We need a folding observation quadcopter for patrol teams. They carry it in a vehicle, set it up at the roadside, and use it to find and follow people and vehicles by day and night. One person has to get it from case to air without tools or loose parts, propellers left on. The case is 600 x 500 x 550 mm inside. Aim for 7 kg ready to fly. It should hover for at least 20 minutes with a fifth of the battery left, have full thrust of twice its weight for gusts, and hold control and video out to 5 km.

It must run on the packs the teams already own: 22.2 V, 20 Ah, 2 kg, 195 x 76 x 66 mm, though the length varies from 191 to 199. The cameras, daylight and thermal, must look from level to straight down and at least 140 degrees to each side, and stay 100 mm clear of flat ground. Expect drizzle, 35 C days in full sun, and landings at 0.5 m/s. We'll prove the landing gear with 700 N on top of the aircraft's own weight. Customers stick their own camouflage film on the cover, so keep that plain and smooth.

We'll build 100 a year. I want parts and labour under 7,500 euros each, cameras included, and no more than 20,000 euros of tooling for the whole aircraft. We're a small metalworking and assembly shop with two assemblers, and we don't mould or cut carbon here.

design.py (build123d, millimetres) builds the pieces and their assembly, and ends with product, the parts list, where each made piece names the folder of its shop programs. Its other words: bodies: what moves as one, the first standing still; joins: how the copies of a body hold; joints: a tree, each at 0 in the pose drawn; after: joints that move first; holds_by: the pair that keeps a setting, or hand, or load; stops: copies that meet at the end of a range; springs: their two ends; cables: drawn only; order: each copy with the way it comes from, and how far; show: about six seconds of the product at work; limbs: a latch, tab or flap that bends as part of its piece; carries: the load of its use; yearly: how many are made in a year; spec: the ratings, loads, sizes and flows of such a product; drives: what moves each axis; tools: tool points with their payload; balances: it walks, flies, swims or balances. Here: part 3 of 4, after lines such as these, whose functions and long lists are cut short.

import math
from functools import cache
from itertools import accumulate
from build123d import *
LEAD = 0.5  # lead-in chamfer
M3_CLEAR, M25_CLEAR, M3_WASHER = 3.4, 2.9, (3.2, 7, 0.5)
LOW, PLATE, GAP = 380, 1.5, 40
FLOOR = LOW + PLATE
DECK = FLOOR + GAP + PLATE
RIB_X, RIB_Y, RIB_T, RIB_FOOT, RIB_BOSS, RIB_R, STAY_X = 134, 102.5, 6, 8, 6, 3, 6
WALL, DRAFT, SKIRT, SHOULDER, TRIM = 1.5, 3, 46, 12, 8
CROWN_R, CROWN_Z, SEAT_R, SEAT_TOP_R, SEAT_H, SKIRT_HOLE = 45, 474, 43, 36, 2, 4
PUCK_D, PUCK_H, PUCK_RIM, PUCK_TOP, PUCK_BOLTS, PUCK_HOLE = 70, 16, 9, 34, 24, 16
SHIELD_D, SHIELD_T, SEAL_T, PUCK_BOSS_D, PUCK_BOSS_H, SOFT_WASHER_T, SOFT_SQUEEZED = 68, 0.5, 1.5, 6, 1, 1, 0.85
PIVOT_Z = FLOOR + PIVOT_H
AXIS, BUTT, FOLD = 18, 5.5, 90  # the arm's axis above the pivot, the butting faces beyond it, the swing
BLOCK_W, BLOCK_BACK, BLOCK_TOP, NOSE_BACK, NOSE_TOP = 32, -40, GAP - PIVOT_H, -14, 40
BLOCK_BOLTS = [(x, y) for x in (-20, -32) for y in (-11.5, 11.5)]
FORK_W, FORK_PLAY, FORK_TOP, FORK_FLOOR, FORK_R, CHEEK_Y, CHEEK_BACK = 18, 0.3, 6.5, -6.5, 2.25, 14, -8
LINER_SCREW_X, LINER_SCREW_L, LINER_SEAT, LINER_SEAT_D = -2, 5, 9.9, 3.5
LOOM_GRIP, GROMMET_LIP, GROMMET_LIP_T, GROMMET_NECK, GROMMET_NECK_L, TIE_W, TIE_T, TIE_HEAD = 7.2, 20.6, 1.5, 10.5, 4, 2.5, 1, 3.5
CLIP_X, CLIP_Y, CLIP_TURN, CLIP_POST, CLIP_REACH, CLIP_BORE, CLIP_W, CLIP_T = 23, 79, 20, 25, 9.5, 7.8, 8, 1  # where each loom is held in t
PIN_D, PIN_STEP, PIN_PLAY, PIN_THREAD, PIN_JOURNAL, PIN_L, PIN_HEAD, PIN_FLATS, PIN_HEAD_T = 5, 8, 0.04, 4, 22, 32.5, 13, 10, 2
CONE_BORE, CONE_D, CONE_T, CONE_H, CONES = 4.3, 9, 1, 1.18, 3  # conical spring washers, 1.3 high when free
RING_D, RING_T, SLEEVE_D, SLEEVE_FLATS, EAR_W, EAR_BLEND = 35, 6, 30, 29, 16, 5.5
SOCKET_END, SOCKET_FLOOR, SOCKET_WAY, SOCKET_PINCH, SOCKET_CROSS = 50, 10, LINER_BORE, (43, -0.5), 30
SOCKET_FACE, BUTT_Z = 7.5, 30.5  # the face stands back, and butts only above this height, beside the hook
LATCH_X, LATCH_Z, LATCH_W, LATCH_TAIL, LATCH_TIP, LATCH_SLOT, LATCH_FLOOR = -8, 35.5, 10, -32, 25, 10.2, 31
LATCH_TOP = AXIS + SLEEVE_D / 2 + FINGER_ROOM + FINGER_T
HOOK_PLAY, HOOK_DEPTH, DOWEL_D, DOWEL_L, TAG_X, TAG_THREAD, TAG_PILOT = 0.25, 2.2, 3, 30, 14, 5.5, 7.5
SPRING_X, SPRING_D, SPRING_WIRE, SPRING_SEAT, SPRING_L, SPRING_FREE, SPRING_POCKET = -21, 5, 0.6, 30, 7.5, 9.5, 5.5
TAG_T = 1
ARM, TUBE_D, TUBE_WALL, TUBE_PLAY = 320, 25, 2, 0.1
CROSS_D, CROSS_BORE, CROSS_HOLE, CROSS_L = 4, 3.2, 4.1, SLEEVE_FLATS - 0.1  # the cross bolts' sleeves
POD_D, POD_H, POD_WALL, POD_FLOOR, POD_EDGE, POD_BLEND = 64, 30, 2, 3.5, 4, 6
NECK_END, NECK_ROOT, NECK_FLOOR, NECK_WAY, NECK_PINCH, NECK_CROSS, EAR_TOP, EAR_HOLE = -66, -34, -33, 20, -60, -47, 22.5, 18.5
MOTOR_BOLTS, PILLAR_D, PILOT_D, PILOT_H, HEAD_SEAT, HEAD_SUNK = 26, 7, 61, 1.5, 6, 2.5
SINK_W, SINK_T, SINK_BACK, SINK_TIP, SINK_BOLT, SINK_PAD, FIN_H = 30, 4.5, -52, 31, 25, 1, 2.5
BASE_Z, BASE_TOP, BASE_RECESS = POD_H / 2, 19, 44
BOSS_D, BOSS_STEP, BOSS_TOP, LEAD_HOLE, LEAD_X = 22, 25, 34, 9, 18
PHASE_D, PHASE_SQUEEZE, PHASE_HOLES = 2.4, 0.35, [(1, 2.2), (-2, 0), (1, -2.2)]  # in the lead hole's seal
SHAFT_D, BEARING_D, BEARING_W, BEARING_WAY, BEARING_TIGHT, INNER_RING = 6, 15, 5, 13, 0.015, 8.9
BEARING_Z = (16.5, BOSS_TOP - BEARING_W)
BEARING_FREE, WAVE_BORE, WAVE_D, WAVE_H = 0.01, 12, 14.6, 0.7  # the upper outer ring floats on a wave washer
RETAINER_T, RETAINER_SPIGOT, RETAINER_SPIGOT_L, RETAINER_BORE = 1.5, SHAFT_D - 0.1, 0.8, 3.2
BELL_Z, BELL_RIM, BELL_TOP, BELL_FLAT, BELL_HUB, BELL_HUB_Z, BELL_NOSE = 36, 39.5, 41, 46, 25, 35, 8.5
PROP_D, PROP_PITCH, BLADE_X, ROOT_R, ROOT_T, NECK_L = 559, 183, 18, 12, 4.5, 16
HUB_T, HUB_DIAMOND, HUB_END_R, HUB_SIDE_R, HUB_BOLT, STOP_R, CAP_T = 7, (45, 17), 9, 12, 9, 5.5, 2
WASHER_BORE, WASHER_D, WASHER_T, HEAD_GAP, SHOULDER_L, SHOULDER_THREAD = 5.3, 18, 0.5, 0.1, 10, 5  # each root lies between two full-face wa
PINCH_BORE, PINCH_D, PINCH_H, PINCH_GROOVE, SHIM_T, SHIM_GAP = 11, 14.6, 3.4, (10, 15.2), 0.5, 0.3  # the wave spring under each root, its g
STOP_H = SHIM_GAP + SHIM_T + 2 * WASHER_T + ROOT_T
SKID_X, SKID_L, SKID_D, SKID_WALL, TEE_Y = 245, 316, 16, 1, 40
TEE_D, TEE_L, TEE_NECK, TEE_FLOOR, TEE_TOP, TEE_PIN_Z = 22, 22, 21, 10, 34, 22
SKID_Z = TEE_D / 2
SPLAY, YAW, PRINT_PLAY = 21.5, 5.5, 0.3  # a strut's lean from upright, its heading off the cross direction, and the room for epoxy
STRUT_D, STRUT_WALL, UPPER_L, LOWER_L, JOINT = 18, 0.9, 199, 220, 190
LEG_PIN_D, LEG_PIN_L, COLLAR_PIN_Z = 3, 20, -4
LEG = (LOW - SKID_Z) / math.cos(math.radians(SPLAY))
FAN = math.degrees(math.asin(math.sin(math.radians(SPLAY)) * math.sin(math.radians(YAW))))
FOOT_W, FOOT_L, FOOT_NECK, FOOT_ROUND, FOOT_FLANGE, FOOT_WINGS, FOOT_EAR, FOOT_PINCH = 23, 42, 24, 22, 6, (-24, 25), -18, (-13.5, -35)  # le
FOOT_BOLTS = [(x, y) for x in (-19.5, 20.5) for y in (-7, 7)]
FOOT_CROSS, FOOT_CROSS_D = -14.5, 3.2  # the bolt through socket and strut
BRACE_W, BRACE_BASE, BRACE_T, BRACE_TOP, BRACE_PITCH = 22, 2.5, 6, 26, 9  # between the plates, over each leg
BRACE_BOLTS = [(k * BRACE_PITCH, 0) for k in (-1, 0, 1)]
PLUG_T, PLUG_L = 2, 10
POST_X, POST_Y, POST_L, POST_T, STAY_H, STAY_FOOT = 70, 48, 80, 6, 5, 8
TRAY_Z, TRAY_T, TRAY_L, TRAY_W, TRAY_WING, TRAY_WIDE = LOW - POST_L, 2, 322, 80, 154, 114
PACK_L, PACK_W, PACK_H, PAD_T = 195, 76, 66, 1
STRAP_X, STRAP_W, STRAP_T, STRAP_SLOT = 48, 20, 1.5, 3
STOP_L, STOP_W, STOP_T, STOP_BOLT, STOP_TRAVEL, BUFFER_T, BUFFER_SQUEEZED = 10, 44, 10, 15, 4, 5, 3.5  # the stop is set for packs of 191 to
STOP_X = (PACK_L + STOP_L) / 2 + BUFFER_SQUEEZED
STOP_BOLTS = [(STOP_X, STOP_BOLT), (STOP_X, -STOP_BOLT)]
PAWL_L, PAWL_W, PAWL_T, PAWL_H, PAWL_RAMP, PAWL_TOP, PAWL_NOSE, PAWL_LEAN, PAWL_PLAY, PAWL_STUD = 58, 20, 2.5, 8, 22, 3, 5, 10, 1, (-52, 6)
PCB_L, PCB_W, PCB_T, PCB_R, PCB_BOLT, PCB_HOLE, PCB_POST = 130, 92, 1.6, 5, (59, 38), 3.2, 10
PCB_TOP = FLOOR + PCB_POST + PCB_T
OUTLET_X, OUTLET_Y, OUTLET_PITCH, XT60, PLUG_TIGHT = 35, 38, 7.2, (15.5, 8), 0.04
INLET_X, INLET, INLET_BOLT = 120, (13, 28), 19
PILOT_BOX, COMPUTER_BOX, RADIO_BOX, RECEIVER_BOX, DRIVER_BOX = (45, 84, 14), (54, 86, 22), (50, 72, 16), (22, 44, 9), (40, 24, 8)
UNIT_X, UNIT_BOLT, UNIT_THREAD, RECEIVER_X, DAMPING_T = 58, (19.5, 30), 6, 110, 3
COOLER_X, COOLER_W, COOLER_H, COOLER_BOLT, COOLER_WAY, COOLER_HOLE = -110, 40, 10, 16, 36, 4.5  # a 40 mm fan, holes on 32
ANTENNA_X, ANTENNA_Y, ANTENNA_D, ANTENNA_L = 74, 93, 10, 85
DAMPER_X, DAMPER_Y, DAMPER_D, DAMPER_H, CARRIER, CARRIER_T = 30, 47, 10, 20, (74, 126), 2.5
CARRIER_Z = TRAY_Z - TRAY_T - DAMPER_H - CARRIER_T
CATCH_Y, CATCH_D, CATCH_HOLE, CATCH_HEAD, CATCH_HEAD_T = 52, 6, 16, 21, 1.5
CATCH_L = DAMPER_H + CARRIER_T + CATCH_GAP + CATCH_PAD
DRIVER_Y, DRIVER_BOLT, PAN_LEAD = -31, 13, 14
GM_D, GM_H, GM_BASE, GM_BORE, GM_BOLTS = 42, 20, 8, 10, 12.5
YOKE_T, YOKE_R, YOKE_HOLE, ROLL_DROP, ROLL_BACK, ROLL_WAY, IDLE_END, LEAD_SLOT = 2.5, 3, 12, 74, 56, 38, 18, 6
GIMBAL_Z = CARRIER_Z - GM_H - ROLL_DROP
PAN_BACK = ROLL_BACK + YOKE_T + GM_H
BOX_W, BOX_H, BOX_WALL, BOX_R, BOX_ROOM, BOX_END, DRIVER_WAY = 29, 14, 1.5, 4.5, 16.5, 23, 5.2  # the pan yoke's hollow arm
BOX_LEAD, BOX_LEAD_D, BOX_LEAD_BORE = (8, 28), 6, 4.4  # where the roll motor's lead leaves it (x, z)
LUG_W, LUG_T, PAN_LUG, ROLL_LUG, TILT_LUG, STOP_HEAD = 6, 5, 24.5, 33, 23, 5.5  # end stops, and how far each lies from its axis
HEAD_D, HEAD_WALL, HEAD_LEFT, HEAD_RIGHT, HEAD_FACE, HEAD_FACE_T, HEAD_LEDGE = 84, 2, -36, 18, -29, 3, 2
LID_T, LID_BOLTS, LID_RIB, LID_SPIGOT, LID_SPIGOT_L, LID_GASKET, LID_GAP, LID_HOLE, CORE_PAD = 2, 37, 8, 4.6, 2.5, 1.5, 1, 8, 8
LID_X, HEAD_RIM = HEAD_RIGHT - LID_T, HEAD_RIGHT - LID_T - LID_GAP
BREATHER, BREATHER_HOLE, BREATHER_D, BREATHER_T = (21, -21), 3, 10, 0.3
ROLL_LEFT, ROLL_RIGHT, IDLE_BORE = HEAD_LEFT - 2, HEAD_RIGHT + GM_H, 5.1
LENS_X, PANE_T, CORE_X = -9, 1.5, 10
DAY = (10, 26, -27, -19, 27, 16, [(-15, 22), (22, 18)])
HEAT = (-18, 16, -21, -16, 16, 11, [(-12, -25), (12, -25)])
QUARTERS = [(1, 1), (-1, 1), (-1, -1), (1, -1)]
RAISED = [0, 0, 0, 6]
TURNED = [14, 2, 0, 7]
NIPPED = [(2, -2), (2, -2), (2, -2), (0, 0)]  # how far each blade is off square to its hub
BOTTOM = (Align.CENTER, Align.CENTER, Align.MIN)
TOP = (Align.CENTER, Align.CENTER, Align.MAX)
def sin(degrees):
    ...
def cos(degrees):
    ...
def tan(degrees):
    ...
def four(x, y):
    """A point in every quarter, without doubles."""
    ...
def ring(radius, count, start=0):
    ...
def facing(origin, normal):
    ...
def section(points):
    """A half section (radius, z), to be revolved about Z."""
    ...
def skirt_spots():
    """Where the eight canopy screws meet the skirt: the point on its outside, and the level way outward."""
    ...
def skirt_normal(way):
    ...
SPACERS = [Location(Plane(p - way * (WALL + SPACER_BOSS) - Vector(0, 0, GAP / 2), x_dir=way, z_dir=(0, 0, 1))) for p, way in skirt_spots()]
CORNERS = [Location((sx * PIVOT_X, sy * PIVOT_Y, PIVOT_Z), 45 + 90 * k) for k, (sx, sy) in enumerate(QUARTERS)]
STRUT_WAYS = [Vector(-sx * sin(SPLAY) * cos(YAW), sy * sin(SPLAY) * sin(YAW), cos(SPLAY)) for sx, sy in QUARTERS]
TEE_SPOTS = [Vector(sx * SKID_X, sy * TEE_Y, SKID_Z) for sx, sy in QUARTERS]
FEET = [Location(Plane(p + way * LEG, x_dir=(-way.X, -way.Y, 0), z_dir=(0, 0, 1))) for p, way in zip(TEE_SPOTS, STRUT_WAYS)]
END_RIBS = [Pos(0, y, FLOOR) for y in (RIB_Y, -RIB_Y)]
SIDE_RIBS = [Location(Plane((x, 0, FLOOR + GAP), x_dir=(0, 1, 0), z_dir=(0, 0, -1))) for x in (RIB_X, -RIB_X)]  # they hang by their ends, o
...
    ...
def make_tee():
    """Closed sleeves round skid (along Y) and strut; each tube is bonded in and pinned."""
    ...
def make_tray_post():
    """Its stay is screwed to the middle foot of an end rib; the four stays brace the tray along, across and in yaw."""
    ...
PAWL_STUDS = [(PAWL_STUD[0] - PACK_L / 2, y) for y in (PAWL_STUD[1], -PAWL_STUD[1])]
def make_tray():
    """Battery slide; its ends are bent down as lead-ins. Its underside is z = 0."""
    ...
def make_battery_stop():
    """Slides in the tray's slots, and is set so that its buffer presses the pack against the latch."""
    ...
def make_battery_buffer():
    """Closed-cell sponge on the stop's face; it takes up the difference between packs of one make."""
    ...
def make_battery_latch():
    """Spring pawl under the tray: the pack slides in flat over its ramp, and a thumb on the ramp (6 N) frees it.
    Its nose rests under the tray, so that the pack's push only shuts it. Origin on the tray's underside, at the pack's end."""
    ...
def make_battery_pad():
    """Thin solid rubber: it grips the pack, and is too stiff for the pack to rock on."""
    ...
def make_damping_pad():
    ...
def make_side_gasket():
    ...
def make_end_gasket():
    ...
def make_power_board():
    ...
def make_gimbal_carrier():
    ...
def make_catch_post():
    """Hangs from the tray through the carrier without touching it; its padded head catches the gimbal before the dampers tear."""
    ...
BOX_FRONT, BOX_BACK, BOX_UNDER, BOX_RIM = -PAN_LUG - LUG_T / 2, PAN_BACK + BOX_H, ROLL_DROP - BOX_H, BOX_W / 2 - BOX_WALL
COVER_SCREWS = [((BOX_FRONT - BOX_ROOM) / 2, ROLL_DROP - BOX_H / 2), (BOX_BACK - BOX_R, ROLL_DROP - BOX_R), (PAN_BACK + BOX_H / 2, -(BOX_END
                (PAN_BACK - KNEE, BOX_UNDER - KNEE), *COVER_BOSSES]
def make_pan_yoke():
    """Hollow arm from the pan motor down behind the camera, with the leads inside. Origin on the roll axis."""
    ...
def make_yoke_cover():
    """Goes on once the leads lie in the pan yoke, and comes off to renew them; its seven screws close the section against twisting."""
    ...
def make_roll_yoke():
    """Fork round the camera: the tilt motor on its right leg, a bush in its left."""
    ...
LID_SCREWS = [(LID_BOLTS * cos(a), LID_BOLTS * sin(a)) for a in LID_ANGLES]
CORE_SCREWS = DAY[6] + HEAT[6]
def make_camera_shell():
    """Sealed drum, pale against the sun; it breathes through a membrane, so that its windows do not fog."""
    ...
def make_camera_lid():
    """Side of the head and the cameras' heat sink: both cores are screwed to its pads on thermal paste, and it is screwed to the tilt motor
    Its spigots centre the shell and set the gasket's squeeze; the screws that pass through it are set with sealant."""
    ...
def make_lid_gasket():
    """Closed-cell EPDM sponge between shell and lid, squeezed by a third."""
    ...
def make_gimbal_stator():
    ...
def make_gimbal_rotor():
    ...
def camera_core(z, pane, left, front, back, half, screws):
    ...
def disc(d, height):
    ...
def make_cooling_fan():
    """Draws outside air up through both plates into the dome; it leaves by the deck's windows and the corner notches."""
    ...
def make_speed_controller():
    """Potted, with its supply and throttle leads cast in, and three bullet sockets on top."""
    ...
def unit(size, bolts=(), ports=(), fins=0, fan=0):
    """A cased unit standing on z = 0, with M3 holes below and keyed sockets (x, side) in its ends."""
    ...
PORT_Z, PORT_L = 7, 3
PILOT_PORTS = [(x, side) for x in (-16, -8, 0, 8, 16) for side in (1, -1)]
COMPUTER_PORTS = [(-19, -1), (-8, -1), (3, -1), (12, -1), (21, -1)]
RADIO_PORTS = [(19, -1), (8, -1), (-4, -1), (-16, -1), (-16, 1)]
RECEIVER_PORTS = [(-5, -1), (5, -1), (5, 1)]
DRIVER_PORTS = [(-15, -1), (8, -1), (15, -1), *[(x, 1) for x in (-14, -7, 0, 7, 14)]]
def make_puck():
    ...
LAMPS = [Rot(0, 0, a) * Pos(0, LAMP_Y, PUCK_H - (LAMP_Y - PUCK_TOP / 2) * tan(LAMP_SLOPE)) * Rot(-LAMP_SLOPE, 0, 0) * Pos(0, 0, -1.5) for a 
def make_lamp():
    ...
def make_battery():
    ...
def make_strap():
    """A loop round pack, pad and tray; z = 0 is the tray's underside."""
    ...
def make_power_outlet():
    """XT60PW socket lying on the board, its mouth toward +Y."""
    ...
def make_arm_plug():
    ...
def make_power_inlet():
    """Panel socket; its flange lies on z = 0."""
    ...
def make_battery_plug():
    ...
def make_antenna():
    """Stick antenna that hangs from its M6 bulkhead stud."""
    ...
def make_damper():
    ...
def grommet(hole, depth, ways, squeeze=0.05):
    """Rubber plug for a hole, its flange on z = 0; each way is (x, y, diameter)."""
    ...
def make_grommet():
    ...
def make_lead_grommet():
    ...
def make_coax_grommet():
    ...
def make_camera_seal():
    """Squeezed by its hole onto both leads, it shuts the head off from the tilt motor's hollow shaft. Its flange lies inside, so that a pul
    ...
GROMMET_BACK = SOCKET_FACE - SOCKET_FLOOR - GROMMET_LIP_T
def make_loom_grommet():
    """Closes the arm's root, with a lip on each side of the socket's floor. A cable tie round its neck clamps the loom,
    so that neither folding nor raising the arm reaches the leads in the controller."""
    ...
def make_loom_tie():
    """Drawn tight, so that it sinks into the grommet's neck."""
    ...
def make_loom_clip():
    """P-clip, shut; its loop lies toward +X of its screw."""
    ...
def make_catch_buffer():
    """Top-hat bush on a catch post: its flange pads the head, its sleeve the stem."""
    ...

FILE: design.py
def make_phase_seal():
    """Squeezed by its hole onto the three leads, it keeps the rain that falls through the bell out of the controller's tub."""
    return grommet(LEAD_HOLE, BASE_TOP - BEARING_Z[0], [(x, y, PHASE_D) for x, y in PHASE_HOLES], PHASE_SQUEEZE)


def standoff(length):
    with BuildPart() as post:
        with BuildSketch():
            RegularPolygon(2.75, 6, major_radius=False)
            Circle(1.5, mode=Mode.SUBTRACT)
        extrude(amount=length)
    return post.part


def make_skid_plug():
    r = SKID_D / 2 - SKID_WALL
    with BuildPart() as plug:
        revolve(section([(0, PLUG_T), (SKID_D / 2 - 1, PLUG_T), (SKID_D / 2, PLUG_T - 1), (SKID_D / 2, 0), (r + 0.02, 0), (r + 0.02, 1 - PLUG_L), (r - 1, -PLUG_L), (r - 2.5, -PLUG_L), (r - 2.5, -1), (0, -1)]), Axis.Z)
    return plug.part


# ---------------------------------------------------------------- standard parts

@cache
def cap_screw(length, d=3):
    head = {3: 5.5, 2.5: 4.5}[d] / 2
    with BuildPart() as screw:
        revolve(section([(0, -length), (d / 2 - 0.35, -length), (d / 2, 0.35 - length), (d / 2, 0), (head, 0), (head, d - 0.3), (head - 0.25, d), (0, d)]), Axis.Z)
        with BuildSketch(Plane.XY.offset(d)):
            RegularPolygon((d - 0.5) / 2, 6, major_radius=False)
        extrude(amount=-0.55 * d, mode=Mode.SUBTRACT)
    return screw.part


@cache
def button_screw(length, d=3):
    head, height, key = {3: (2.85, 1.65, 2), 2.5: (2.35, 1.4, 1.5)}[d]
    with BuildPart() as screw:
        with BuildSketch(Plane.XZ):
            with BuildLine():
                Polyline((0.45 * head, height), (0, height), (0, -length), (d / 2 - 0.35, -length), (d / 2, 0.35 - length), (d / 2, 0), (head, 0), (head, 0.25))
                RadiusArc((head, 0.25), (0.45 * head, height), -head)
            make_face()
        revolve(axis=Axis.Z)
        with BuildSketch(Plane.XY.offset(height)):
            RegularPolygon(key / 2, 6, major_radius=False)
        extrude(amount=-0.6 * height, mode=Mode.SUBTRACT)
    return screw.part


def tapping_screw(d, length, head, height):
    with BuildPart() as screw:
        revolve(section([(0, -length), (0.1 * d, -length), (d / 2, 0.8 * d - length), (d / 2, 0), (head / 2, 0), (head / 2, 0.55 * height), (head / 3, height), (0, height)]), Axis.Z)
    return screw.part


def make_shoulder_screw():
    """Shoulder 5 x 10, thread M4."""
    r, tip = (PIN_D - 0.03) / 2, -SHOULDER_L - SHOULDER_THREAD
    with BuildPart() as screw:
        revolve(section([(0, tip), (1.6, tip), (2, tip + 0.4), (2, -SHOULDER_L), (r, -SHOULDER_L), (r, 0), (4.5, 0), (4.5, 2.5), (4, 3), (0, 3)]), Axis.Z)
        with BuildSketch(Plane.XY.offset(3)):
            RegularPolygon(1.25, 6, major_radius=False)
        extrude(amount=-2, mode=Mode.SUBTRACT)
    return screw.part


def nut(d, flats, height, collar=0):
    with BuildPart() as piece:
        with BuildSketch():
            RegularPolygon(flats / 2, 6, major_radius=False)
        extrude(amount=height)
        if collar:
            Cylinder(flats / 2 - 0.2, collar, align=BOTTOM)
        Hole(d / 2)
    return piece.part


def washer(inside, outside, thickness):
    return tube(outside, (outside - inside) / 2, thickness)


def make_cone_washer():
    """As it sits, pressed from 1.3."""
    with BuildPart() as cone:
        revolve(section([(CONE_BORE / 2, CONE_H - CONE_T), (CONE_D / 2, 0), (CONE_D / 2, CONE_T), (CONE_BORE / 2, CONE_H)]), Axis.Z)
    return cone.part


def make_dowel():
    with BuildPart() as dowel:
        Cylinder(DOWEL_D / 2, DOWEL_L, align=BOTTOM)
        chamfer(dowel.edges().filter_by(GeomType.CIRCLE), 0.3)
    return dowel.part


def make_spring_pin():
    """Slotted pin as it sits in its hole."""
    r = LEG_PIN_D / 2 + 0.02
    with BuildPart() as pin:
        revolve(section([(r - 0.6, 0), (r - 0.3, 0), (r, LEAD), (r, LEG_PIN_L - LEAD), (r - 0.3, LEG_PIN_L), (r - 0.6, LEG_PIN_L)]), Axis.Z)
        Box(2 * r, 0.3, LEG_PIN_L, align=(Align.MIN, Align.CENTER, Align.MIN), mode=Mode.SUBTRACT)
    return pin.part


def make_set_screw():
    with BuildPart() as screw:
        revolve(section([(0, -LINER_SCREW_L), (1.15, -LINER_SCREW_L), (1.5, 0.35 - LINER_SCREW_L), (1.5, 0), (0, 0)]), Axis.Z)
        with BuildSketch():
            RegularPolygon(0.75, 6, major_radius=False)
        extrude(amount=-3, mode=Mode.SUBTRACT)
    return screw.part


def make_thumb_screw():
    """M3 x 8 with a knurled head on a collar, turned by hand."""
    with BuildPart() as screw:
        revolve(section([(0, -8), (1.15, -8), (1.5, -7.65), (1.5, 0), (3, 0), (3, 5), (5.7, 5), (6, 5.3), (6, 7.2), (5.7, 7.5), (0, 7.5)]), Axis.Z)
    return screw.part


def threaded_insert(d, length):
    with BuildPart() as insert:
        Cylinder((d + 1) / 2, length, align=TOP)
        Hole(d / 2)
    return insert.part


def make_stud():
    """Self-clinching stud M3 x 10; its head lies flush in the sheet."""
    with BuildPart() as stud:
        Cylinder(1.5, 10, align=BOTTOM)
        chamfer(stud.edges().group_by(Axis.Z)[-1], 0.35)
    return stud.part


# ---------------------------------------------------------------- where everything stands

UP, DOWN, RIGHT, LEFT, BACK, FRONT = (0, 0, 1), (0, 0, -1), (1, 0, 0), (-1, 0, 0), (0, 1, 0), (0, -1, 0)
HOME = [Location()]
ARMS = [corner * Rot(0, FOLD - raised, 0) for corner, raised in zip(CORNERS, RAISED)]
MOUNTS = [arm * Pos(ARM, 0, AXIS) for arm in ARMS]
ROTORS = [mount * Rot(0, 0, 90 + turned) for mount, turned in zip(MOUNTS, TURNED)]
HUB_TOP = BELL_TOP + HUB_T
CAP_Z = HUB_TOP + STOP_H
BLADES = [[rotor * Pos(x, 0, CAP_Z - WASHER_T - ROOT_T / 2) * Rot(0, 0, 90 + nip) for x, nip in zip((BLADE_X, -BLADE_X), nips)] for rotor, nips in zip(ROTORS, NIPPED)]
LEGS = [foot * Rot(0, -SPLAY, 0) for foot in FEET]
TEES = [Location(Plane(p, x_dir=Vector(0, sy, 0).cross(Vector(way.X, 0, way.Z)), z_dir=(way.X, 0, way.Z))) for p, way, (_, sy) in zip(TEE_SPOTS, STRUT_WAYS, QUARTERS)]
NECKS = [tee * Rot(-FAN, 0, 0) * Rot(0, 0, 90) for tee in TEES]  # Z up the strut, Y along its pins
SKIDS = [Location(Plane((x, -SKID_L / 2, SKID_Z), x_dir=(way.X, 0, way.Z), z_dir=BACK)) for x, way in zip((SKID_X, -SKID_X), STRUT_WAYS)]
LEG_BOLTS = [leg * Pos(0, 0, FOOT_CROSS) * Rot(0, 0, 90 + 90 * sx * sy) for leg, (sx, sy) in zip(LEGS, QUARTERS)]  # Y toward the battery
CONE_STACK = [Location(), Pos(0, 0, 2 * CONE_H) * Rot(180, 0, 0), Pos(0, 0, 2 * CONE_H)]
OUTLETS = [Location((sx * OUTLET_X, sy * OUTLET_Y, PCB_TOP), 90 - 90 * sy) for sx, sy in QUARTERS]
CLIPS = [Location(Plane((sx * CLIP_X, sy * CLIP_Y, FLOOR + CLIP_POST), x_dir=(sx * sin(CLIP_TURN), sy * cos(CLIP_TURN), 0), z_dir=UP)) for sx, sy in QUARTERS]
POSTS = [Location(Plane((sx * POST_X, sy * POST_Y, TRAY_Z), x_dir=(sx * (STAY_X - POST_X), sy * (RIB_Y - POST_Y), 0), z_dir=UP)) for sx, sy in QUARTERS]
UNITS = [Pos(UNIT_X, 0, DECK), Pos(-UNIT_X, 0, DECK)]
SEAT_Z = CROWN_Z + SEAT_H
PUCK_Z = SEAT_Z + PUCK_BOSS_H
SKIRT_SCREWS = [facing(p, skirt_normal(way)) for p, way in skirt_spots()]
GIMBAL = [Pos(0, 0, GIMBAL_Z)]
GIMBAL_MOTORS = [Location(Plane((0, 0, CARRIER_Z), x_dir=RIGHT, z_dir=DOWN)), Location(Plane((0, PAN_BACK, GIMBAL_Z), x_dir=RIGHT, z_dir=FRONT)),
                 Location(Plane((ROLL_RIGHT, 0, GIMBAL_Z), x_dir=BACK, z_dir=LEFT))]


def at(frames, points, z=0, way=UP):
    """Places at these points (x, y at height z, or x, y, z) of each frame, with their +Z along way."""
    return [frame * facing((*p, z)[:3], way) for frame in frames for p in points]


def on(frames, place):
    return [frame * place for frame in frames]


PLACES = {
    "Lower plate": [Pos(0, 0, LOW)],
    "Upper plate": [Pos(0, 0, FLOOR + GAP)],
    "Spacer": SPACERS,
    "Lower spacer screw": at(SPACERS, [(0, 0)], -PLATE, DOWN),
    "Upper spacer screw": at(SPACERS, [(0, 0)], GAP + PLATE),
    "End rib": END_RIBS,
    "Side rib": SIDE_RIBS,
    "Lower rib screw": at(HOME, LOWER_RIB_BOLTS, LOW, DOWN),
    "Upper rib screw": at(HOME, UPPER_RIB_BOLTS, DECK),
    "Hinge block": CORNERS,
    "Lower block screw": at(CORNERS, BLOCK_BOLTS, LOW - PIVOT_Z, DOWN),
    "Upper block screw": at(CORNERS, BLOCK_BOLTS, DECK - PIVOT_Z),
    "Wire liner": [corner * Pos(BLOCK_BACK, 0, AXIS) * Rot(90 - 90 * sx * sy, 0, 0) for corner, (sx, sy) in zip(CORNERS, QUARTERS)],
    "Liner screw": at(CORNERS, [(LINER_SCREW_X, LINER_SEAT + LINER_SCREW_L, AXIS)], way=BACK),
    "Latch": CORNERS,
    "Latch spring": at(CORNERS, [(SPRING_X, 0, SPRING_SEAT)]),
    "Latch dowel": at(CORNERS, [(LATCH_X, -DOWEL_L / 2, LATCH_Z)], way=BACK),
    "Pull tag": [CORNERS[3] * Pos(0, 0, LATCH_TOP)],
    "Tag screw": at(CORNERS[3:], [(TAG_X, 0, LATCH_TOP + TAG_T)]),
    "Hinge pin": on(CORNERS, Location(Plane((0, FORK_W / 2, 0), x_dir=RIGHT, z_dir=BACK))),
    "Hinge spring washer": [cheek * cone for cheek in at(CORNERS, [(0, -CHEEK_Y, 0)], way=FRONT) for cone in CONE_STACK],
    "Hinge nut": at(CORNERS, [(0, -CHEEK_Y - CONES * CONE_H, 0)], way=FRONT),
    "Arm socket": ARMS,
    "Bush": [arm * facing((0, side * EAR_W / 2, 0), (0, side, 0)) for arm in ARMS for side in (1, -1)],
    "Loom grommet": at(ARMS, [(SOCKET_FACE, 0, AXIS)], way=LEFT),
    "Loom tie": on(ARMS, Pos(SOCKET_FACE - GROMMET_BACK + GROMMET_NECK_L / 2, 0, AXIS) * Rot(0, -90, 0)),
    "Clip post": on(CLIPS, Pos(0, 0, -CLIP_POST)),
    "Loom clip": CLIPS,
    "Lower clip screw": at(CLIPS, [(0, 0)], -CLIP_POST - PLATE, DOWN),

    "Upper clip screw": at(CLIPS, [(0, 0)], 2 * CLIP_T),
    "Arm tube": on(ARMS, Pos(SOCKET_FLOOR, 0, AXIS) * Rot(0, 90, 0)),
    "Socket pinch screw": at(ARMS, [(SOCKET_PINCH[0], EAR_W / 2, SOCKET_PINCH[1])], way=BACK),
    "Mount pinch screw": at(MOUNTS, [(NECK_PINCH, EAR_W / 2, EAR_HOLE)], way=BACK),
    "Cross sleeve": at(ARMS, [(SOCKET_FLOOR + x, -CROSS_L / 2, AXIS) for x in TUBE_HOLES], way=BACK),
    "Cross bolt": at(ARMS, [(SOCKET_FLOOR + x, SLEEVE_FLATS / 2, AXIS) for x in TUBE_HOLES], way=BACK),
    "Cross nut": at(ARMS, [(SOCKET_FLOOR + x, -SLEEVE_FLATS / 2, AXIS) for x in TUBE_HOLES], way=FRONT),
    "Motor mount": MOUNTS,
    "Heat sink": on(MOUNTS, Pos(0, 0, -POD_H / 2)),
    "Sink screw": at(MOUNTS, four(SINK_BOLT, 0), FIN_H - SINK_T - POD_H / 2, DOWN),
    "Speed controller": on(MOUNTS, Pos(0, 0, SINK_PAD - POD_H / 2)),
    "Motor base": MOUNTS,
    "Phase seal": on(MOUNTS, Pos(LEAD_X, 0, BASE_TOP)),
    "Motor screw": at(MOUNTS, ring(MOTOR_BOLTS, 4, 45), HEAD_SUNK - POD_H / 2, DOWN),
    "Stator": MOUNTS,
    "Bearing outer ring": at(MOUNTS, [(0, 0, z) for z in BEARING_Z]),
    "Bearing inner ring": at(ROTORS, [(0, 0, z) for z in BEARING_Z]),
    "Bearing spacer": at(ROTORS, [(0, 0, BEARING_Z[0] + BEARING_W)]),
    "Bearing wave washer": at(MOUNTS, [(0, 0, BEARING_Z[1] - WAVE_H)]),
    "Bell": ROTORS,
    "Flux ring": ROTORS,
    "Magnet ring": ROTORS,
    "Motor shaft": ROTORS,
    "Shaft washer": at(ROTORS, [(0, 0, BEARING_Z[0])], way=DOWN),
    "Shaft screw": at(ROTORS, [(0, 0, BEARING_Z[0] - RETAINER_T)], way=DOWN),
    "Propeller hub": on(ROTORS, Pos(0, 0, BELL_TOP)),
    "Hub cap": on(ROTORS, Pos(0, 0, CAP_Z)),
    "Hub screw": at(ROTORS, four(0, HUB_BOLT), CAP_Z + CAP_T),
    "Blade screw": at(ROTORS, four(BLADE_X, 0), CAP_Z + CAP_T + HEAD_GAP),
    "Blade wave washer": at(ROTORS, four(BLADE_X, 0), HUB_TOP + SHIM_GAP - PINCH_H),
    "Blade shim": at(ROTORS, four(BLADE_X, 0), HUB_TOP + SHIM_GAP),
    "Lower blade washer": at(ROTORS, four(BLADE_X, 0), HUB_TOP + SHIM_GAP + SHIM_T),
    "Upper blade washer": at(ROTORS, four(BLADE_X, 0), CAP_Z - WASHER_T),
    "Root bush": [blade for pair in BLADES for blade in pair],
    "Blade CW": BLADES[0] + BLADES[2],
    "Blade CCW": BLADES[1] + BLADES[3],
    "Leg socket": LEGS,
    "Leg brace": on(FEET, Pos(0, 0, PLATE)),
    "Leg screw": at(FEET, FOOT_BOLTS, PLATE + BRACE_BASE),
    "Brace screw": at(FEET, BRACE_BOLTS, DECK - LOW),
    "Leg bolt": at(LEG_BOLTS, [(0, FOOT_W / 2, 0)], way=BACK),
    "Leg nut": at(LEG_BOLTS, [(0, -FOOT_W / 2, 0)], way=FRONT),
    "Leg pinch screw": at(LEGS, [(FOOT_PINCH[0], EAR_W / 2, FOOT_PINCH[1])], way=BACK),
    "Upper strut": on(LEGS, Pos(0, 0, JOINT - LEG)),
    "Lower strut": on(NECKS, Pos(0, 0, TEE_FLOOR)),
    "Strut collar": on(NECKS, Pos(0, 0, JOINT)),
    "Collar pin": at(NECKS, [(0, -LEG_PIN_L / 2, JOINT + COLLAR_PIN_Z)], way=BACK),
    "Tee": TEES,
    "Tee pin": at(NECKS, [(0, -LEG_PIN_L / 2, TEE_PIN_Z)], way=BACK),
    "Skid pin": at(NECKS, [(0, -LEG_PIN_L / 2, 0)], way=BACK),
    "Skid": SKIDS,
    "Skid plug": [skid * place for skid in SKIDS for place in (Pos(0, 0, SKID_L), Rot(180, 0, 0))],
    "Tray post": POSTS,
    "Stay screw": at(HOME, four(STAY_X, RIB_Y), FLOOR + RIB_BOSS),
    "Upper post screw": at(HOME, four(POST_X, POST_Y), FLOOR),
    "Lower post screw": at(HOME, four(POST_X, POST_Y), TRAY_Z - TRAY_T, DOWN),
    "Tray": [Pos(0, 0, TRAY_Z - TRAY_T)],
    "Battery pad": [Pos(0, 0, TRAY_Z)],
    "Battery": [Pos(0, 0, TRAY_Z + PAD_T)],
    "Battery strap": [Pos(x, 0, TRAY_Z - TRAY_T) for x in (STRAP_X, -STRAP_X)],
    "Battery stop": [Pos(STOP_X, 0, TRAY_Z)],
    "Battery buffer": [Pos(STOP_X - STOP_L / 2, 0, TRAY_Z + (STOP_T + PAD_T - 1) / 2) * Rot(0, -90, 0)],
    "Stop insert": at(HOME, STOP_BOLTS, TRAY_Z, DOWN),
    "Stop washer": at(HOME, STOP_BOLTS, TRAY_Z - TRAY_T, DOWN),
    "Stop screw": at(HOME, STOP_BOLTS, TRAY_Z - TRAY_T - M3_WASHER[2], DOWN),
    "Battery latch": [Pos(-PACK_L / 2, 0, TRAY_Z - TRAY_T)],
    "Pawl stud": at(HOME, PAWL_STUDS, TRAY_Z, DOWN),
    "Pawl washer": at(HOME, PAWL_STUDS, TRAY_Z - TRAY_T - PAWL_T, DOWN),
    "Pawl nut": at(HOME, PAWL_STUDS, TRAY_Z - TRAY_T - PAWL_T - M3_WASHER[2], DOWN),
    "Power inlet": [Pos(INLET_X, 0, FLOOR)],
    "Battery plug": [Pos(INLET_X, 0, FLOOR)],
    "Inlet screw": at([Pos(INLET_X, 0)], four(0, INLET_BOLT), LOW, DOWN),
    "Board post": at(HOME, four(*PCB_BOLT), FLOOR),
    "Lower board screw": at(HOME, four(*PCB_BOLT), LOW, DOWN),
    "Upper board screw": at(HOME, four(*PCB_BOLT), PCB_TOP),
    "Power board": [Pos(0, 0, FLOOR + PCB_POST)],
    "Power outlet": OUTLETS,
    "Arm plug": OUTLETS,
    "Antenna": at(HOME, four(ANTENNA_X, ANTENNA_Y), LOW),
    "Antenna nut": at(HOME, four(ANTENNA_X, ANTENNA_Y), FLOOR),
    "Coax grommet": at(HOME, four(ANTENNA_X, ANTENNA_Y), DECK),
    "Damping pad": [Pos(0, 0, DECK)],
    "Flight controller": [Pos(0, 0, DECK + DAMPING_T)],
    "Computer": UNITS[:1],
    "Radio": UNITS[1:],
    "Unit screw": at(UNITS, four(*UNIT_BOLT), -PLATE, DOWN),
    "Receiver": [Pos(RECEIVER_X, 0, DECK)],
    "Cooling fan": [Pos(COOLER_X, 0, DECK)],
    "Fan screw": at([Pos(COOLER_X, 0)], four(COOLER_BOLT, COOLER_BOLT), DECK - PLATE, DOWN),
    "Side gasket": [Location((0, 0, DECK), a) for a in (0, 180)],
    "End gasket": [Location((0, 0, DECK), a) for a in (90, 270)],
    "Canopy": HOME,
    "Canopy washer": SKIRT_SCREWS,
    "Canopy screw": on(SKIRT_SCREWS, Pos(0, 0, SOFT_SQUEEZED)),
    "Puck seal": [Pos(0, 0, SEAT_Z)],
    "Satellite puck": [Pos(0, 0, PUCK_Z)],
    "Puck lamp": [Pos(0, 0, PUCK_Z) * lamp for lamp in LAMPS],
    "Antenna shield": [Pos(0, 0, SEAT_Z - WALL - SHIELD_T)],
    "Puck screw": at(HOME, ring(PUCK_BOLTS, 3), SEAT_Z - WALL - SHIELD_T, DOWN),
    "Damper": at(HOME, four(DAMPER_X, DAMPER_Y), CARRIER_Z + CARRIER_T),
    "Upper damper screw": at(HOME, four(DAMPER_X, DAMPER_Y), TRAY_Z),
    "Lower damper screw": at(HOME, four(DAMPER_X, DAMPER_Y), CARRIER_Z, DOWN),
    "Catch post": at(HOME, four(0, CATCH_Y), TRAY_Z - TRAY_T),
    "Catch buffer": at(HOME, four(0, CATCH_Y), TRAY_Z - TRAY_T - CATCH_L),
    "Catch screw": at(HOME, four(0, CATCH_Y), TRAY_Z),
    "Gimbal carrier": [Pos(0, 0, CARRIER_Z)],
    "Pan stop screw": at(HOME, [(0, PAN_LUG)], CARRIER_Z, DOWN),
    "Pan stop nut": at(HOME, [(0, PAN_LUG)], CARRIER_Z + CARRIER_T),
    "Gimbal driver": [Pos(0, DRIVER_Y, CARRIER_Z + CARRIER_T)],
    "Driver screw": at([Pos(0, DRIVER_Y)], four(DRIVER_BOLT, 0), CARRIER_Z, DOWN),
    "Gimbal stator": GIMBAL_MOTORS,
    "Gimbal rotor": GIMBAL_MOTORS,
    "Gimbal stator screw": [p for motor, t in zip(GIMBAL_MOTORS, (CARRIER_T, YOKE_T, YOKE_T)) for p in at([motor], ring(GM_BOLTS, 4, 45), -t, DOWN)],
    "Gimbal rotor screw": [p for motor, t in zip(GIMBAL_MOTORS, (YOKE_T, YOKE_T, LID_T)) for p in at([motor], ring(GM_BOLTS, 4, 45), GM_H + t)],
    "Grommet": [p for motor, t in zip(GIMBAL_MOTORS, (CARRIER_T, YOKE_T, YOKE_T)) for p in at([motor], [(0, 0)], -t, DOWN)] + at(GIMBAL_MOTORS[:2], [(0, 0)], GM_H + YOKE_T),
    "Pan yoke": GIMBAL,
    "Lead grommet": at(GIMBAL, [(BOX_LEAD[0], PAN_BACK, BOX_LEAD[1])], way=FRONT),
    "Yoke cover": on(GIMBAL, Plane.YZ.offset(BOX_RIM).location),
    "Cover screw": at(GIMBAL, [(BOX_W / 2, y, z) for y, z in COVER_SCREWS], way=RIGHT),
    "Roll yoke": GIMBAL,
    "Idle bush": at(GIMBAL, [(ROLL_LEFT, 0, 0)], way=RIGHT),
    "Camera shell": GIMBAL,
    "Camera lid": GIMBAL,
    "Lid gasket": on(GIMBAL, Plane.YZ.offset(HEAD_RIM).location),
    "Camera seal": on(GIMBAL, Location(Plane((LID_X, 0, 0), x_dir=FRONT, z_dir=LEFT))),
    "Breather": at(GIMBAL, [(HEAD_LEFT + HEAD_WALL, *BREATHER)], way=RIGHT),
    "Lid screw": at(GIMBAL, [(HEAD_RIGHT, y, z) for y, z in LID_SCREWS], way=RIGHT),
    "Day camera": GIMBAL,
    "Thermal camera": GIMBAL,
    "Camera screw": at(GIMBAL, [(HEAD_RIGHT, y, z) for y, z in CORE_SCREWS], way=RIGHT),
    "Day window": at(GIMBAL, [(LENS_X, HEAD_FACE + PANE_T, DAY[0])], way=FRONT),
    "Thermal window": at(GIMBAL, [(LENS_X, HEAD_FACE + PANE_T, HEAT[0])], way=FRONT),
    "Pivot insert": at(GIMBAL, [(HEAD_LEFT, 0, 0)], way=LEFT),
    "Pivot screw": at(GIMBAL, [(HEAD_LEFT - SHOULDER_L, 0, 0)], way=LEFT),
}


def copies(name, piece):
    return [place * piece for place in PLACES[name]]


if __name__ == "__main__":
    assembly = Compound(children=[
        *copies("Lower plate", make_lower_plate()),  # Lower plate
        *copies("Upper plate", make_upper_plate()),  # Upper plate
        *copies("Spacer", make_spacer()),  # Spacer
        *copies("Lower spacer screw", button_screw(8)),  # Lower spacer screw
        *copies("Upper spacer screw", button_screw(8)),  # Upper spacer screw
        *copies("End rib", make_end_rib()),  # End rib
        *copies("Side rib", make_side_rib()),  # Side rib
        *copies("Lower rib screw", button_screw(8)),  # Lower rib screw
        *copies("Upper rib screw", button_screw(8)),  # Upper rib screw
        *copies("Hinge block", make_hinge_block()),  # Hinge block
        *copies("Lower block screw", button_screw(8)),  # Lower block screw
        *copies("Upper block screw", button_screw(8)),  # Upper block screw
        *copies("Wire liner", make_liner()),  # Wire liner
        *copies("Liner screw", make_set_screw()),  # Liner screw
        *copies("Latch", make_latch()),  # Latch
        *copies("Latch spring", make_latch_spring()),  # Latch spring
        *copies("Latch dowel", make_dowel()),  # Latch dowel
        *copies("Pull tag", make_tag()),  # Pull tag
        *copies("Tag screw", button_screw(5, 2.5)),  # Tag screw
        *copies("Hinge pin", make_hinge_pin()),  # Hinge pin
        *copies("Hinge spring washer", make_cone_washer()),  # Hinge spring washer
        *copies("Hinge nut", nut(4, 7, 3.2, 5)),  # Hinge nut
        *copies("Arm socket", make_arm_socket()),  # Arm socket
        *copies("Bush", make_bush()),  # Bush
        *copies("Loom grommet", make_loom_grommet()),  # Loom grommet
        *copies("Loom tie", make_loom_tie()),  # Loom tie
        *copies("Clip post", standoff(CLIP_POST)),  # Clip post
        *copies("Loom clip", make_loom_clip()),  # Loom clip
        *copies("Lower clip screw", button_screw(6)),  # Lower clip screw
        *copies("Upper clip screw", button_screw(8)),  # Upper clip screw
        *copies("Arm tube", make_arm_tube()),  # Arm tube
        *copies("Socket pinch screw", cap_screw(16)),  # Socket pinch screw
        *copies("Mount pinch screw", cap_screw(16)),  # Mount pinch screw
        *copies("Cross sleeve", make_cross_sleeve()),  # Cross sleeve
        *copies("Cross bolt", cap_screw(35)),  # Cross bolt
        *copies("Cross nut", nut(3, 5.5, 2.4, 4)),  # Cross nut
        *copies("Motor mount", make_motor_mount()),  # Motor mount
        *copies("Heat sink", make_heat_sink()),  # Heat sink
        *copies("Sink screw", button_screw(6)),  # Sink screw
        *copies("Speed controller", make_speed_controller()),  # Speed controller
        *copies("Motor base", make_motor_base()),  # Motor base
        *copies("Phase seal", make_phase_seal()),  # Phase seal
        *copies("Motor screw", cap_screw(30)),  # Motor screw
        *copies("Stator", make_stator()),  # Stator
        *copies("Bearing outer ring", washer(INNER_RING + 0.1, BEARING_D, BEARING_W)),  # Bearing outer ring
        *copies("Bearing inner ring", washer(SHAFT_D, INNER_RING, BEARING_W)),  # Bearing inner ring
        *copies("Bearing spacer", make_bearing_spacer()),  # Bearing spacer
        *copies("Bearing wave washer", washer(WAVE_BORE, WAVE_D, WAVE_H)),  # Bearing wave washer
        *copies("Bell", make_bell()),  # Bell
        *copies("Flux ring", make_flux_ring()),  # Flux ring
        *copies("Magnet ring", make_magnet_ring()),  # Magnet ring
        *copies("Motor shaft", make_motor_shaft()),  # Motor shaft
        *copies("Shaft washer", make_shaft_washer()),  # Shaft washer
        *copies("Shaft screw", cap_screw(8)),  # Shaft screw
        *copies("Propeller hub", make_hub()),  # Propeller hub
        *copies("Hub cap", make_hub_cap()),  # Hub cap
        *copies("Hub screw", cap_screw(20)),  # Hub screw
        *copies("Blade screw", make_shoulder_screw()),  # Blade screw
        *copies("Lower blade washer", washer(WASHER_BORE, WASHER_D, WASHER_T)),  # Lower blade washer
        *copies("Upper blade washer", washer(WASHER_BORE, WASHER_D, WASHER_T)),  # Upper blade washer
        *copies("Blade wave washer", washer(PINCH_BORE, PINCH_D, PINCH_H)),  # Blade wave washer
        *copies("Blade shim", washer(WASHER_BORE, WASHER_D, SHIM_T)),  # Blade shim
        *copies("Root bush", make_root_bush()),  # Root bush
        *copies("Blade CW", make_blade_cw()),  # Blade CW
        *copies("Blade CCW", make_blade_ccw()),  # Blade CCW
        *copies("Leg socket", make_leg_socket()),  # Leg socket
        *copies("Leg brace", make_leg_brace()),  # Leg brace
        *copies("Leg screw", button_screw(10)),  # Leg screw
        *copies("Brace screw", button_screw(8)),  # Brace screw
        *copies("Leg bolt", button_screw(30)),  # Leg bolt
        *copies("Leg nut", nut(3, 5.5, 2.4, 4)),  # Leg nut
        *copies("Leg pinch screw", cap_screw(16)),  # Leg pinch screw
        *copies("Upper strut", make_upper_strut()),  # Upper strut
        *copies("Lower strut", make_lower_strut()),  # Lower strut
        *copies("Strut collar", make_collar()),  # Strut collar
        *copies("Collar pin", make_spring_pin()),  # Collar pin
        *copies("Tee", make_tee()),  # Tee
        *copies("Tee pin", make_spring_pin()),  # Tee pin
        *copies("Skid pin", make_spring_pin()),  # Skid pin
        *copies("Skid", make_skid()),  # Skid
        *copies("Skid plug", make_skid_plug()),  # Skid plug
        *copies("Tray post", make_tray_post()),  # Tray post
        *copies("Stay screw", button_screw(12)),  # Stay screw
        *copies("Upper post screw", button_screw(8)),  # Upper post screw
        *copies("Lower post screw", button_screw(8)),  # Lower post screw
        *copies("Tray", make_tray()),  # Tray
        *copies("Battery pad", make_battery_pad()),  # Battery pad
        *copies("Battery", make_battery()),  # Battery
        *copies("Battery strap", make_strap()),  # Battery strap
        *copies("Battery stop", make_battery_stop()),  # Battery stop
        *copies("Battery buffer", make_battery_buffer()),  # Battery buffer
        *copies("Stop insert", threaded_insert(3, 5)),  # Stop insert
        *copies("Stop washer", washer(*M3_WASHER)),  # Stop washer
        *copies("Stop screw", make_thumb_screw()),  # Stop screw
        *copies("Battery latch", make_battery_latch()),  # Battery latch
        *copies("Pawl stud", make_stud()),  # Pawl stud
        *copies("Pawl washer", washer(*M3_WASHER)),  # Pawl washer
        *copies("Pawl nut", nut(3, 5.5, 2.4, 4)),  # Pawl nut
        *copies("Power inlet", make_power_inlet()),  # Power inlet
        *copies("Battery plug", make_battery_plug()),  # Battery plug
        *copies("Inlet screw", button_screw(6)),  # Inlet screw
        *copies("Board post", standoff(PCB_POST)),  # Board post
        *copies("Lower board screw", button_screw(6)),  # Lower board screw
        *copies("Upper board screw", button_screw(6)),  # Upper board screw
        *copies("Power board", make_power_board()),  # Power board
        *copies("Power outlet", make_power_outlet()),  # Power outlet
        *copies("Arm plug", make_arm_plug()),  # Arm plug
        *copies("Antenna", make_antenna()),  # Antenna
        *copies("Antenna nut", nut(6, 10, 3.2)),  # Antenna nut
        *copies("Coax grommet", make_coax_grommet()),  # Coax grommet
        *copies("Damping pad", make_damping_pad()),  # Damping pad
        *copies("Flight controller", unit(PILOT_BOX, ports=PILOT_PORTS)),  # Flight controller
        *copies("Computer", unit(COMPUTER_BOX, four(*UNIT_BOLT), COMPUTER_PORTS, 8, 34)),  # Computer
        *copies("Radio", unit(RADIO_BOX, four(*UNIT_BOLT), RADIO_PORTS, 7)),  # Radio
        *copies("Unit screw", button_screw(6)),  # Unit screw
        *copies("Receiver", unit(RECEIVER_BOX, ports=RECEIVER_PORTS)),  # Receiver
        *copies("Cooling fan", make_cooling_fan()),  # Cooling fan
        *copies("Fan screw", tapping_screw(4.2, 9.5, 8, 3.5)),  # Fan screw
        *copies("Side gasket", make_side_gasket()),  # Side gasket
        *copies("End gasket", make_end_gasket()),  # End gasket
        *copies("Canopy", make_canopy()),  # Canopy
        *copies("Canopy washer", washer(3.1, 7, SOFT_WASHER_T)),  # Canopy washer
        *copies("Canopy screw", button_screw(8)),  # Canopy screw
        *copies("Puck seal", make_puck_seal()),  # Puck seal
        *copies("Satellite puck", make_puck()),  # Satellite puck
        *copies("Puck lamp", make_lamp()),  # Puck lamp
        *copies("Antenna shield", make_shield()),  # Antenna shield
        *copies("Puck screw", button_screw(8)),  # Puck screw
        *copies("Damper", make_damper()),  # Damper
        *copies("Upper damper screw", button_screw(6)),  # Upper damper screw
        *copies("Lower damper screw", button_screw(6)),  # Lower damper screw
        *copies("Catch post", make_catch_post()),  # Catch post
        *copies("Catch buffer", make_catch_buffer()),  # Catch buffer
        *copies("Catch screw", button_screw(8)),  # Catch screw
        *copies("Gimbal carrier", make_gimbal_carrier()),  # Gimbal carrier
        *copies("Pan stop screw", cap_screw(8)),  # Pan stop screw
        *copies("Pan stop nut", nut(3, 5.5, 2.4, 4)),  # Pan stop nut
        *copies("Gimbal driver", unit(DRIVER_BOX, four(DRIVER_BOLT, 0), DRIVER_PORTS)),  # Gimbal driver
        *copies("Driver screw", button_screw(6)),  # Driver screw
        *copies("Gimbal stator", make_gimbal_stator()),  # Gimbal stator
        *copies("Gimbal rotor", make_gimbal_rotor()),  # Gimbal rotor
        *copies("Gimbal stator screw", button_screw(6, 2.5)),  # Gimbal stator screw
        *copies("Gimbal rotor screw", button_screw(6, 2.5)),  # Gimbal rotor screw
        *copies("Grommet", make_grommet()),  # Grommet
        *copies("Pan yoke", make_pan_yoke()),  # Pan yoke
        *copies("Lead grommet", make_lead_grommet()),  # Lead grommet
        *copies("Yoke cover", make_yoke_cover()),  # Yoke cover
        *copies("Cover screw", button_screw(6, 2.5)),  # Cover screw
        *copies("Roll yoke", make_roll_yoke()),  # Roll yoke
        *copies("Idle bush", make_idle_bush()),  # Idle bush
        *copies("Camera shell", make_camera_shell()),  # Camera shell
        *copies("Camera lid", make_camera_lid()),  # Camera lid
        *copies("Lid gasket", make_lid_gasket()),  # Lid gasket
        *copies("Camera seal", make_camera_seal()),  # Camera seal
        *copies("Breather", disc(BREATHER_D, BREATHER_T)),  # Breather
        *copies("Lid screw", tapping_screw(2.2, 9.5, 4.2, 1.8)),  # Lid screw
        *copies("Day camera", camera_core(*DAY)),  # Day camera
        *copies("Thermal camera", camera_core(*HEAT)),  # Thermal camera
        *copies("Camera screw", button_screw(12, 2.5)),  # Camera screw
        *copies("Day window", disc(DAY[1], PANE_T)),  # Day window
        *copies("Thermal window", disc(HEAT[1], PANE_T)),  # Thermal window
        *copies("Pivot insert", threaded_insert(4, 6)),  # Pivot insert
        *copies("Pivot screw", make_shoulder_screw()),  # Pivot screw
    ])


# ---------------------------------------------------------------- the product

def every(*names):
    return [f"{name}-{n + 1}" for name in names for n in range(len(PLACES[name]))]


def of(k, *names, among=4):
    """The copies that belong to corner k (or to gimbal axis k, among 3)."""
    return [f"{name}-{k * each + n + 1}" for name in names for each in [len(PLACES[name]) // among] for n in range(each)]


def blades(k):
    return [f"Blade {('CW', 'CCW')[k % 2]}-{k // 2 * 2 + n}" for n in (1, 2)]


def xyz(vector):
    return [round(v, 4) + 0.0 for v in Vector(vector)]


def spot(frame, point=(0, 0, 0)):
    return xyz((frame * Pos(*point)).position)


def heading(frame, way):
    return xyz((frame * Pos(*way)).position - frame.position)


def put(names, way=UP, travel=30):
    """Steps that bring these copies in along a direction of their own; those that come the same way go together."""
    steps = {}
    for copy in names:
        name, _, number = copy.rpartition("-")
        steps.setdefault(tuple(heading(PLACES[name][int(number) - 1], way)), []).append(copy)
    return [{"put": some, "from": list(side), "travel": travel} for side, some in steps.items()]


def group(name, steps):
    return {"group": name, "steps": steps}


def bring(name, frame, way, travel):
    return {"put": ["@" + name], "from": heading(frame, way), "travel": travel}


def arm_steps(k):
    """The motor goes on the open mount, and its phase leads are plugged into the controller through the window below.
    The controller's own leads are drawn through neck and tube before the cross sleeves go in; the grommet is tied on them, and then pushed home."""
    bearings = list(zip(of(k, "Bearing outer ring"), of(k, "Bearing inner ring")))
    return [
        group(f"bell {k + 1}", [{"put": of(k, "Flux ring")}, *put(of(k, "Magnet ring")), *put(of(k, "Bell")), *put(of(k, "Motor shaft"))]),
        group(f"motor {k + 1}", [{"put": of(k, "Motor base")}, *put(of(k, "Phase seal")), *put(bearings[0], DOWN), *put(of(k, "Bearing spacer")), *put(of(k, "Bearing wave washer")),
                                 *put(bearings[1]), *put(of(k, "Stator")), bring(f"bell {k + 1}", MOUNTS[k], UP, 30), *put(of(k, "Shaft washer")), *put(of(k, "Shaft screw"))]),
        group(f"controller {k + 1}", [{"put": of(k, "Heat sink")}, *put(of(k, "Speed controller"))]),
        group(f"pod {k + 1}", [{"put": of(k, "Motor mount")}, bring(f"motor {k + 1}", MOUNTS[k], UP, 20), *put(of(k, "Motor screw"), UP, 35),
                               bring(f"controller {k + 1}", MOUNTS[k], DOWN, 25), *put(of(k, "Sink screw"))]),
        group(f"arm {k + 1}", [{"put": of(k, "Arm socket")}, *put(of(k, "Bush")), *put(of(k, "Arm tube"), UP, 50), bring(f"pod {k + 1}", MOUNTS[k], RIGHT, 45),
                               *put(of(k, "Cross sleeve"), UP, 35), *put(of(k, "Cross bolt"), UP, 40), *put(of(k, "Cross nut")), *put(of(k, "Socket pinch screw", "Mount pinch screw")),
                               *put(of(k, "Loom grommet")), {"put": of(k, "Loom tie"), "in_place": "tied"}]),
    ]


def hinge_steps(k):
    """The arm's plug goes through the liner, and its lug into the fork from the front."""
    return [bring(f"arm {k + 1}", CORNERS[k], RIGHT, 30), *put(of(k, "Hinge pin"), UP, 42),
            *[{"put": [cone], "from": heading(CORNERS[k], FRONT), "travel": 15} for cone in of(k, "Hinge spring washer")], *put(of(k, "Hinge nut"))]


def propeller_steps(k):
    pairs = list(zip(blades(k), of(k, "Root bush")))[::(-1) ** k]
    return [*[group(blade, [{"put": [bush]}, *put([blade])]) for blade, bush in pairs],
            group(f"propeller {k + 1}", [{"put": of(k, "Propeller hub")}, *put(of(k, "Blade wave washer")), *put(of(k, "Blade shim")), *put(of(k, "Lower blade washer")),
                                         *[bring(blade, ROTORS[k], UP, 30) for blade, _ in pairs], *put(of(k, "Upper blade washer")), *put(of(k, "Hub cap")), *put(of(k, "Blade screw"))]),
            bring(f"propeller {k + 1}", ROTORS[k], UP, 30), *put(of(k, "Hub screw"))]

def leg_steps(side, corners):
    """Each lower leg slides up into its upper strut, and the skid is pushed through both tees while the epoxy is wet."""
    steps = [step for k in corners for step in (
        group(f"lower leg {k + 1}", [{"put": of(k, "Lower strut")}, *put(of(k, "Strut collar"), UP, 55), *put(of(k, "Collar pin")),
                                     {"put": of(k, "Tee"), "from": heading(LEGS[k], DOWN), "travel": 35}, *put(of(k, "Tee pin"))]),
        *put(of(k, "Upper strut"), DOWN, 45), *put(of(k, "Leg bolt"), UP, 32), *put(of(k, "Leg nut")), *put(of(k, "Leg pinch screw")), bring(f"lower leg {k + 1}", LEGS[k], DOWN, 60))]
    pins = [pin for k in corners for pin in of(k, "Skid pin")]
    return [*steps, *put([f"Skid-{side + 1}"], UP, SKID_L), *put(pins), *put(of(side, "Skid plug", among=2))]


def axis_of(k, name):
    return of(k, name, among=3)


def motor_unit(k, way):
    return put([f"Gimbal stator-{k + 1}", f"Gimbal rotor-{k + 1}"], way)


ORDER = [
    *[group(f"hinge {k + 1}", [{"put": of(k, "Hinge block")}, *put(of(k, "Wire liner"), LEFT, 50), *put(of(k, "Liner screw")),
                               *put(of(k, "Latch spring")), *put(of(k, "Latch")), *put(of(k, "Latch dowel"), UP, 35)]) for k in range(4)],
    {"put": ["Lower plate-1"]},
    *put(every("Spacer")), *put(every("Lower spacer screw")),
    *put(every("End rib")), *put(every("Side rib"), DOWN), *put(every("Lower rib screw")),
    *put(every("Leg brace")), {"put": every("Leg socket"), "from": list(DOWN), "travel": 30}, *put(every("Leg screw")),
    *put(every("Tray post"), DOWN), *put(every("Upper post screw", "Stay screw")),
    *[bring(f"hinge {k + 1}", CORNERS[k], UP, 50) for k in range(4)], *put(every("Lower block screw")),
    *put(every("Antenna"), DOWN), *put(every("Antenna nut")),
    *put(every("Power inlet")), *put(every("Inlet screw")),
    *put(every("Board post", "Clip post")), *put(every("Lower board screw", "Lower clip screw")),
    *put(every("Power board")), *put(every("Power outlet")), *put(every("Upper board screw")),
    *[step for k in range(4) for step in arm_steps(k)],
    *[step for k in range(4) for step in hinge_steps(k)],
    # Each loom is clipped with its arm hanging, when it is longest over the fold
    *put(every("Arm plug"), BACK, 12), *put(every("Loom clip")), *put(every("Upper clip screw")),
    group("upper deck", [{"put": ["Upper plate-1"]}, *put(every("Computer", "Radio")), *put(every("Unit screw")), *put(every("Damping pad")), *put(every("Flight controller", "Receiver")),
                         *put(every("Cooling fan")), *put(every("Fan screw")), *put(every("Side gasket", "End gasket", "Coax grommet"))]),
    bring("upper deck", HOME[0], UP, 30), *put(every("Upper block screw", "Upper spacer screw", "Upper rib screw", "Brace screw")),
    *put(every("Pull tag")), *put(every("Tag screw")),
    group("shell", [{"put": ["Camera shell-1"]}, *put(every("Pivot insert", "Day window", "Thermal window")), *put(every("Breather"), UP, 55)]),
    group("camera", [{"put": ["Camera lid-1"]}, *put(every("Camera seal")), *motor_unit(2, DOWN), *put(axis_of(2, "Gimbal rotor screw")), *put(every("Day camera", "Thermal camera"), LEFT),
                     *put(every("Camera screw")), *put(every("Lid gasket"), DOWN, 50), bring("shell", HOME[0], LEFT, 55), *put(every("Lid screw"))]),
    group("carrier", [{"put": ["Gimbal carrier-1"]}, *motor_unit(0, UP), *put(axis_of(0, "Gimbal stator screw")), *put(["Grommet-1"], UP, 6), *put(every("Gimbal driver")), *put(every("Driver screw")),
                      *put(every("Pan stop screw")), *put(every("Pan stop nut")), *put(every("Damper")), *put(every("Lower damper screw"))]),
    group("pan arm", [{"put": ["Pan yoke-1"]}, *[{"put": [f"Grommet-{n}"], "path": [way, [30, 0, 0]]} for n, way in ((2, [0, 4, 0]), (4, [0, 0, -4]))],
                      *put(every("Lead grommet"), UP, 6), *motor_unit(1, UP), *put(axis_of(1, "Gimbal stator screw"))]),
    group("stop", [{"put": every("Battery stop")}, *put(every("Stop insert")), *put(every("Battery buffer"))]),
    *[group(f"catch {k + 1}", [{"put": of(k, "Catch post", among=2)}, *put(of(k, "Catch buffer", among=2), UP, 40)]) for k in range(2)],
    # The gimbal is hung on the tray, and the tray then on its posts; four screws from below take both off again
    group("tray", [{"put": ["Tray-1"]}, *put(every("Pawl stud"), DOWN), *put(every("Battery latch"), DOWN), *put(every("Pawl washer")), *put(every("Pawl nut")),
                   bring("stop", HOME[0], UP, 20), *put(every("Stop washer")), *put(every("Stop screw")), *put(every("Battery pad")),
                   bring("carrier", HOME[0], DOWN, 20), *put(every("Upper damper screw")), *[bring(f"catch {k + 1}", HOME[0], DOWN, 40) for k in range(2)], *put(every("Catch screw")),
                   bring("pan arm", HOME[0], DOWN, 30), *put(axis_of(0, "Gimbal rotor screw"), UP, 20),
                   *put(every("Roll yoke"), FRONT), *put(axis_of(1, "Gimbal rotor screw")), *put(every("Idle bush")), *put(["Grommet-5"], UP, 6),
                   # The camera's leads pass the slot in the roll yoke, and are laid in the open pan yoke before its cover goes on
                   bring("camera", HOME[0], FRONT, 90), *put(axis_of(2, "Gimbal stator screw")), *put(every("Pivot screw")), *put(["Grommet-3"], UP, 6),
                   *put(every("Yoke cover")), *put(every("Cover screw"))]),
    bring("tray", HOME[0], DOWN, 30), *put(every("Lower post screw")),
    *leg_steps(0, (0, 3)), *leg_steps(1, (1, 2)),
    group("cover", [{"put": ["Canopy-1"]}, *put(every("Puck seal")), *put(every("Satellite puck")), *put(every("Puck lamp")), *put(every("Antenna shield"), DOWN), *put(every("Puck screw"))]),
    bring("cover", HOME[0], UP, 80), *put(every("Canopy washer")), *put(every("Canopy screw")),
    *[step for k in range(4) for step in propeller_steps(k)],
    {"put": every("Battery"), "from": list(LEFT), "travel": 280},
    {"put": every("Battery strap"), "in_place": "wound"}, *put(every("Battery plug"), DOWN, 15),
]


def run(corners, radius):
    """Points with their headings along straight runs that are rounded at each corner."""
    points = [Vector(p) for p in corners]
    ways = [(b - a).normalized() for a, b in zip(points, points[1:])]
    path = [(points[0], ways[0])]
    for corner, before, after in zip(points[1:], ways, ways[1:]):
        reach = radius * tan(before.get_angle(after) / 2)
        path += [(corner - before * reach, before), (corner + after * reach, after)]
    path.append((points[-1], ways[-1]))
    return [step for k, step in enumerate(path) if k == 0 or (step[0] - path[k - 1][0]).length > 0.5]


def cable(d, colour, *stretches):
    """Each stretch: the body that holds it, its frame, its corners in that frame, and, inside a sleeve, the sleeve's diameter."""
    return {"d": d, "finish": f"{colour} rubber",
            "through": [[body, spot(frame, tuple(p)), heading(frame, tuple(way))] for body, frame, corners, *sleeve in stretches for p, way in run(corners, 3.3 * max([d, *sleeve]))]}


def port(x, side, box, z=DECK):
    return x, side * (box[1] / 2 + PORT_L), z + min(box[2] / 2, PORT_Z)


def pilot_port(x, side):
    return port(x, side, PILOT_BOX, DECK + DAMPING_T)


def back_to(end, start, turn_y):
    """From one socket out to turn_y, across, and back into another."""
    return [start, (start[0], turn_y, start[2]), (end[0], turn_y, end[2]), end]
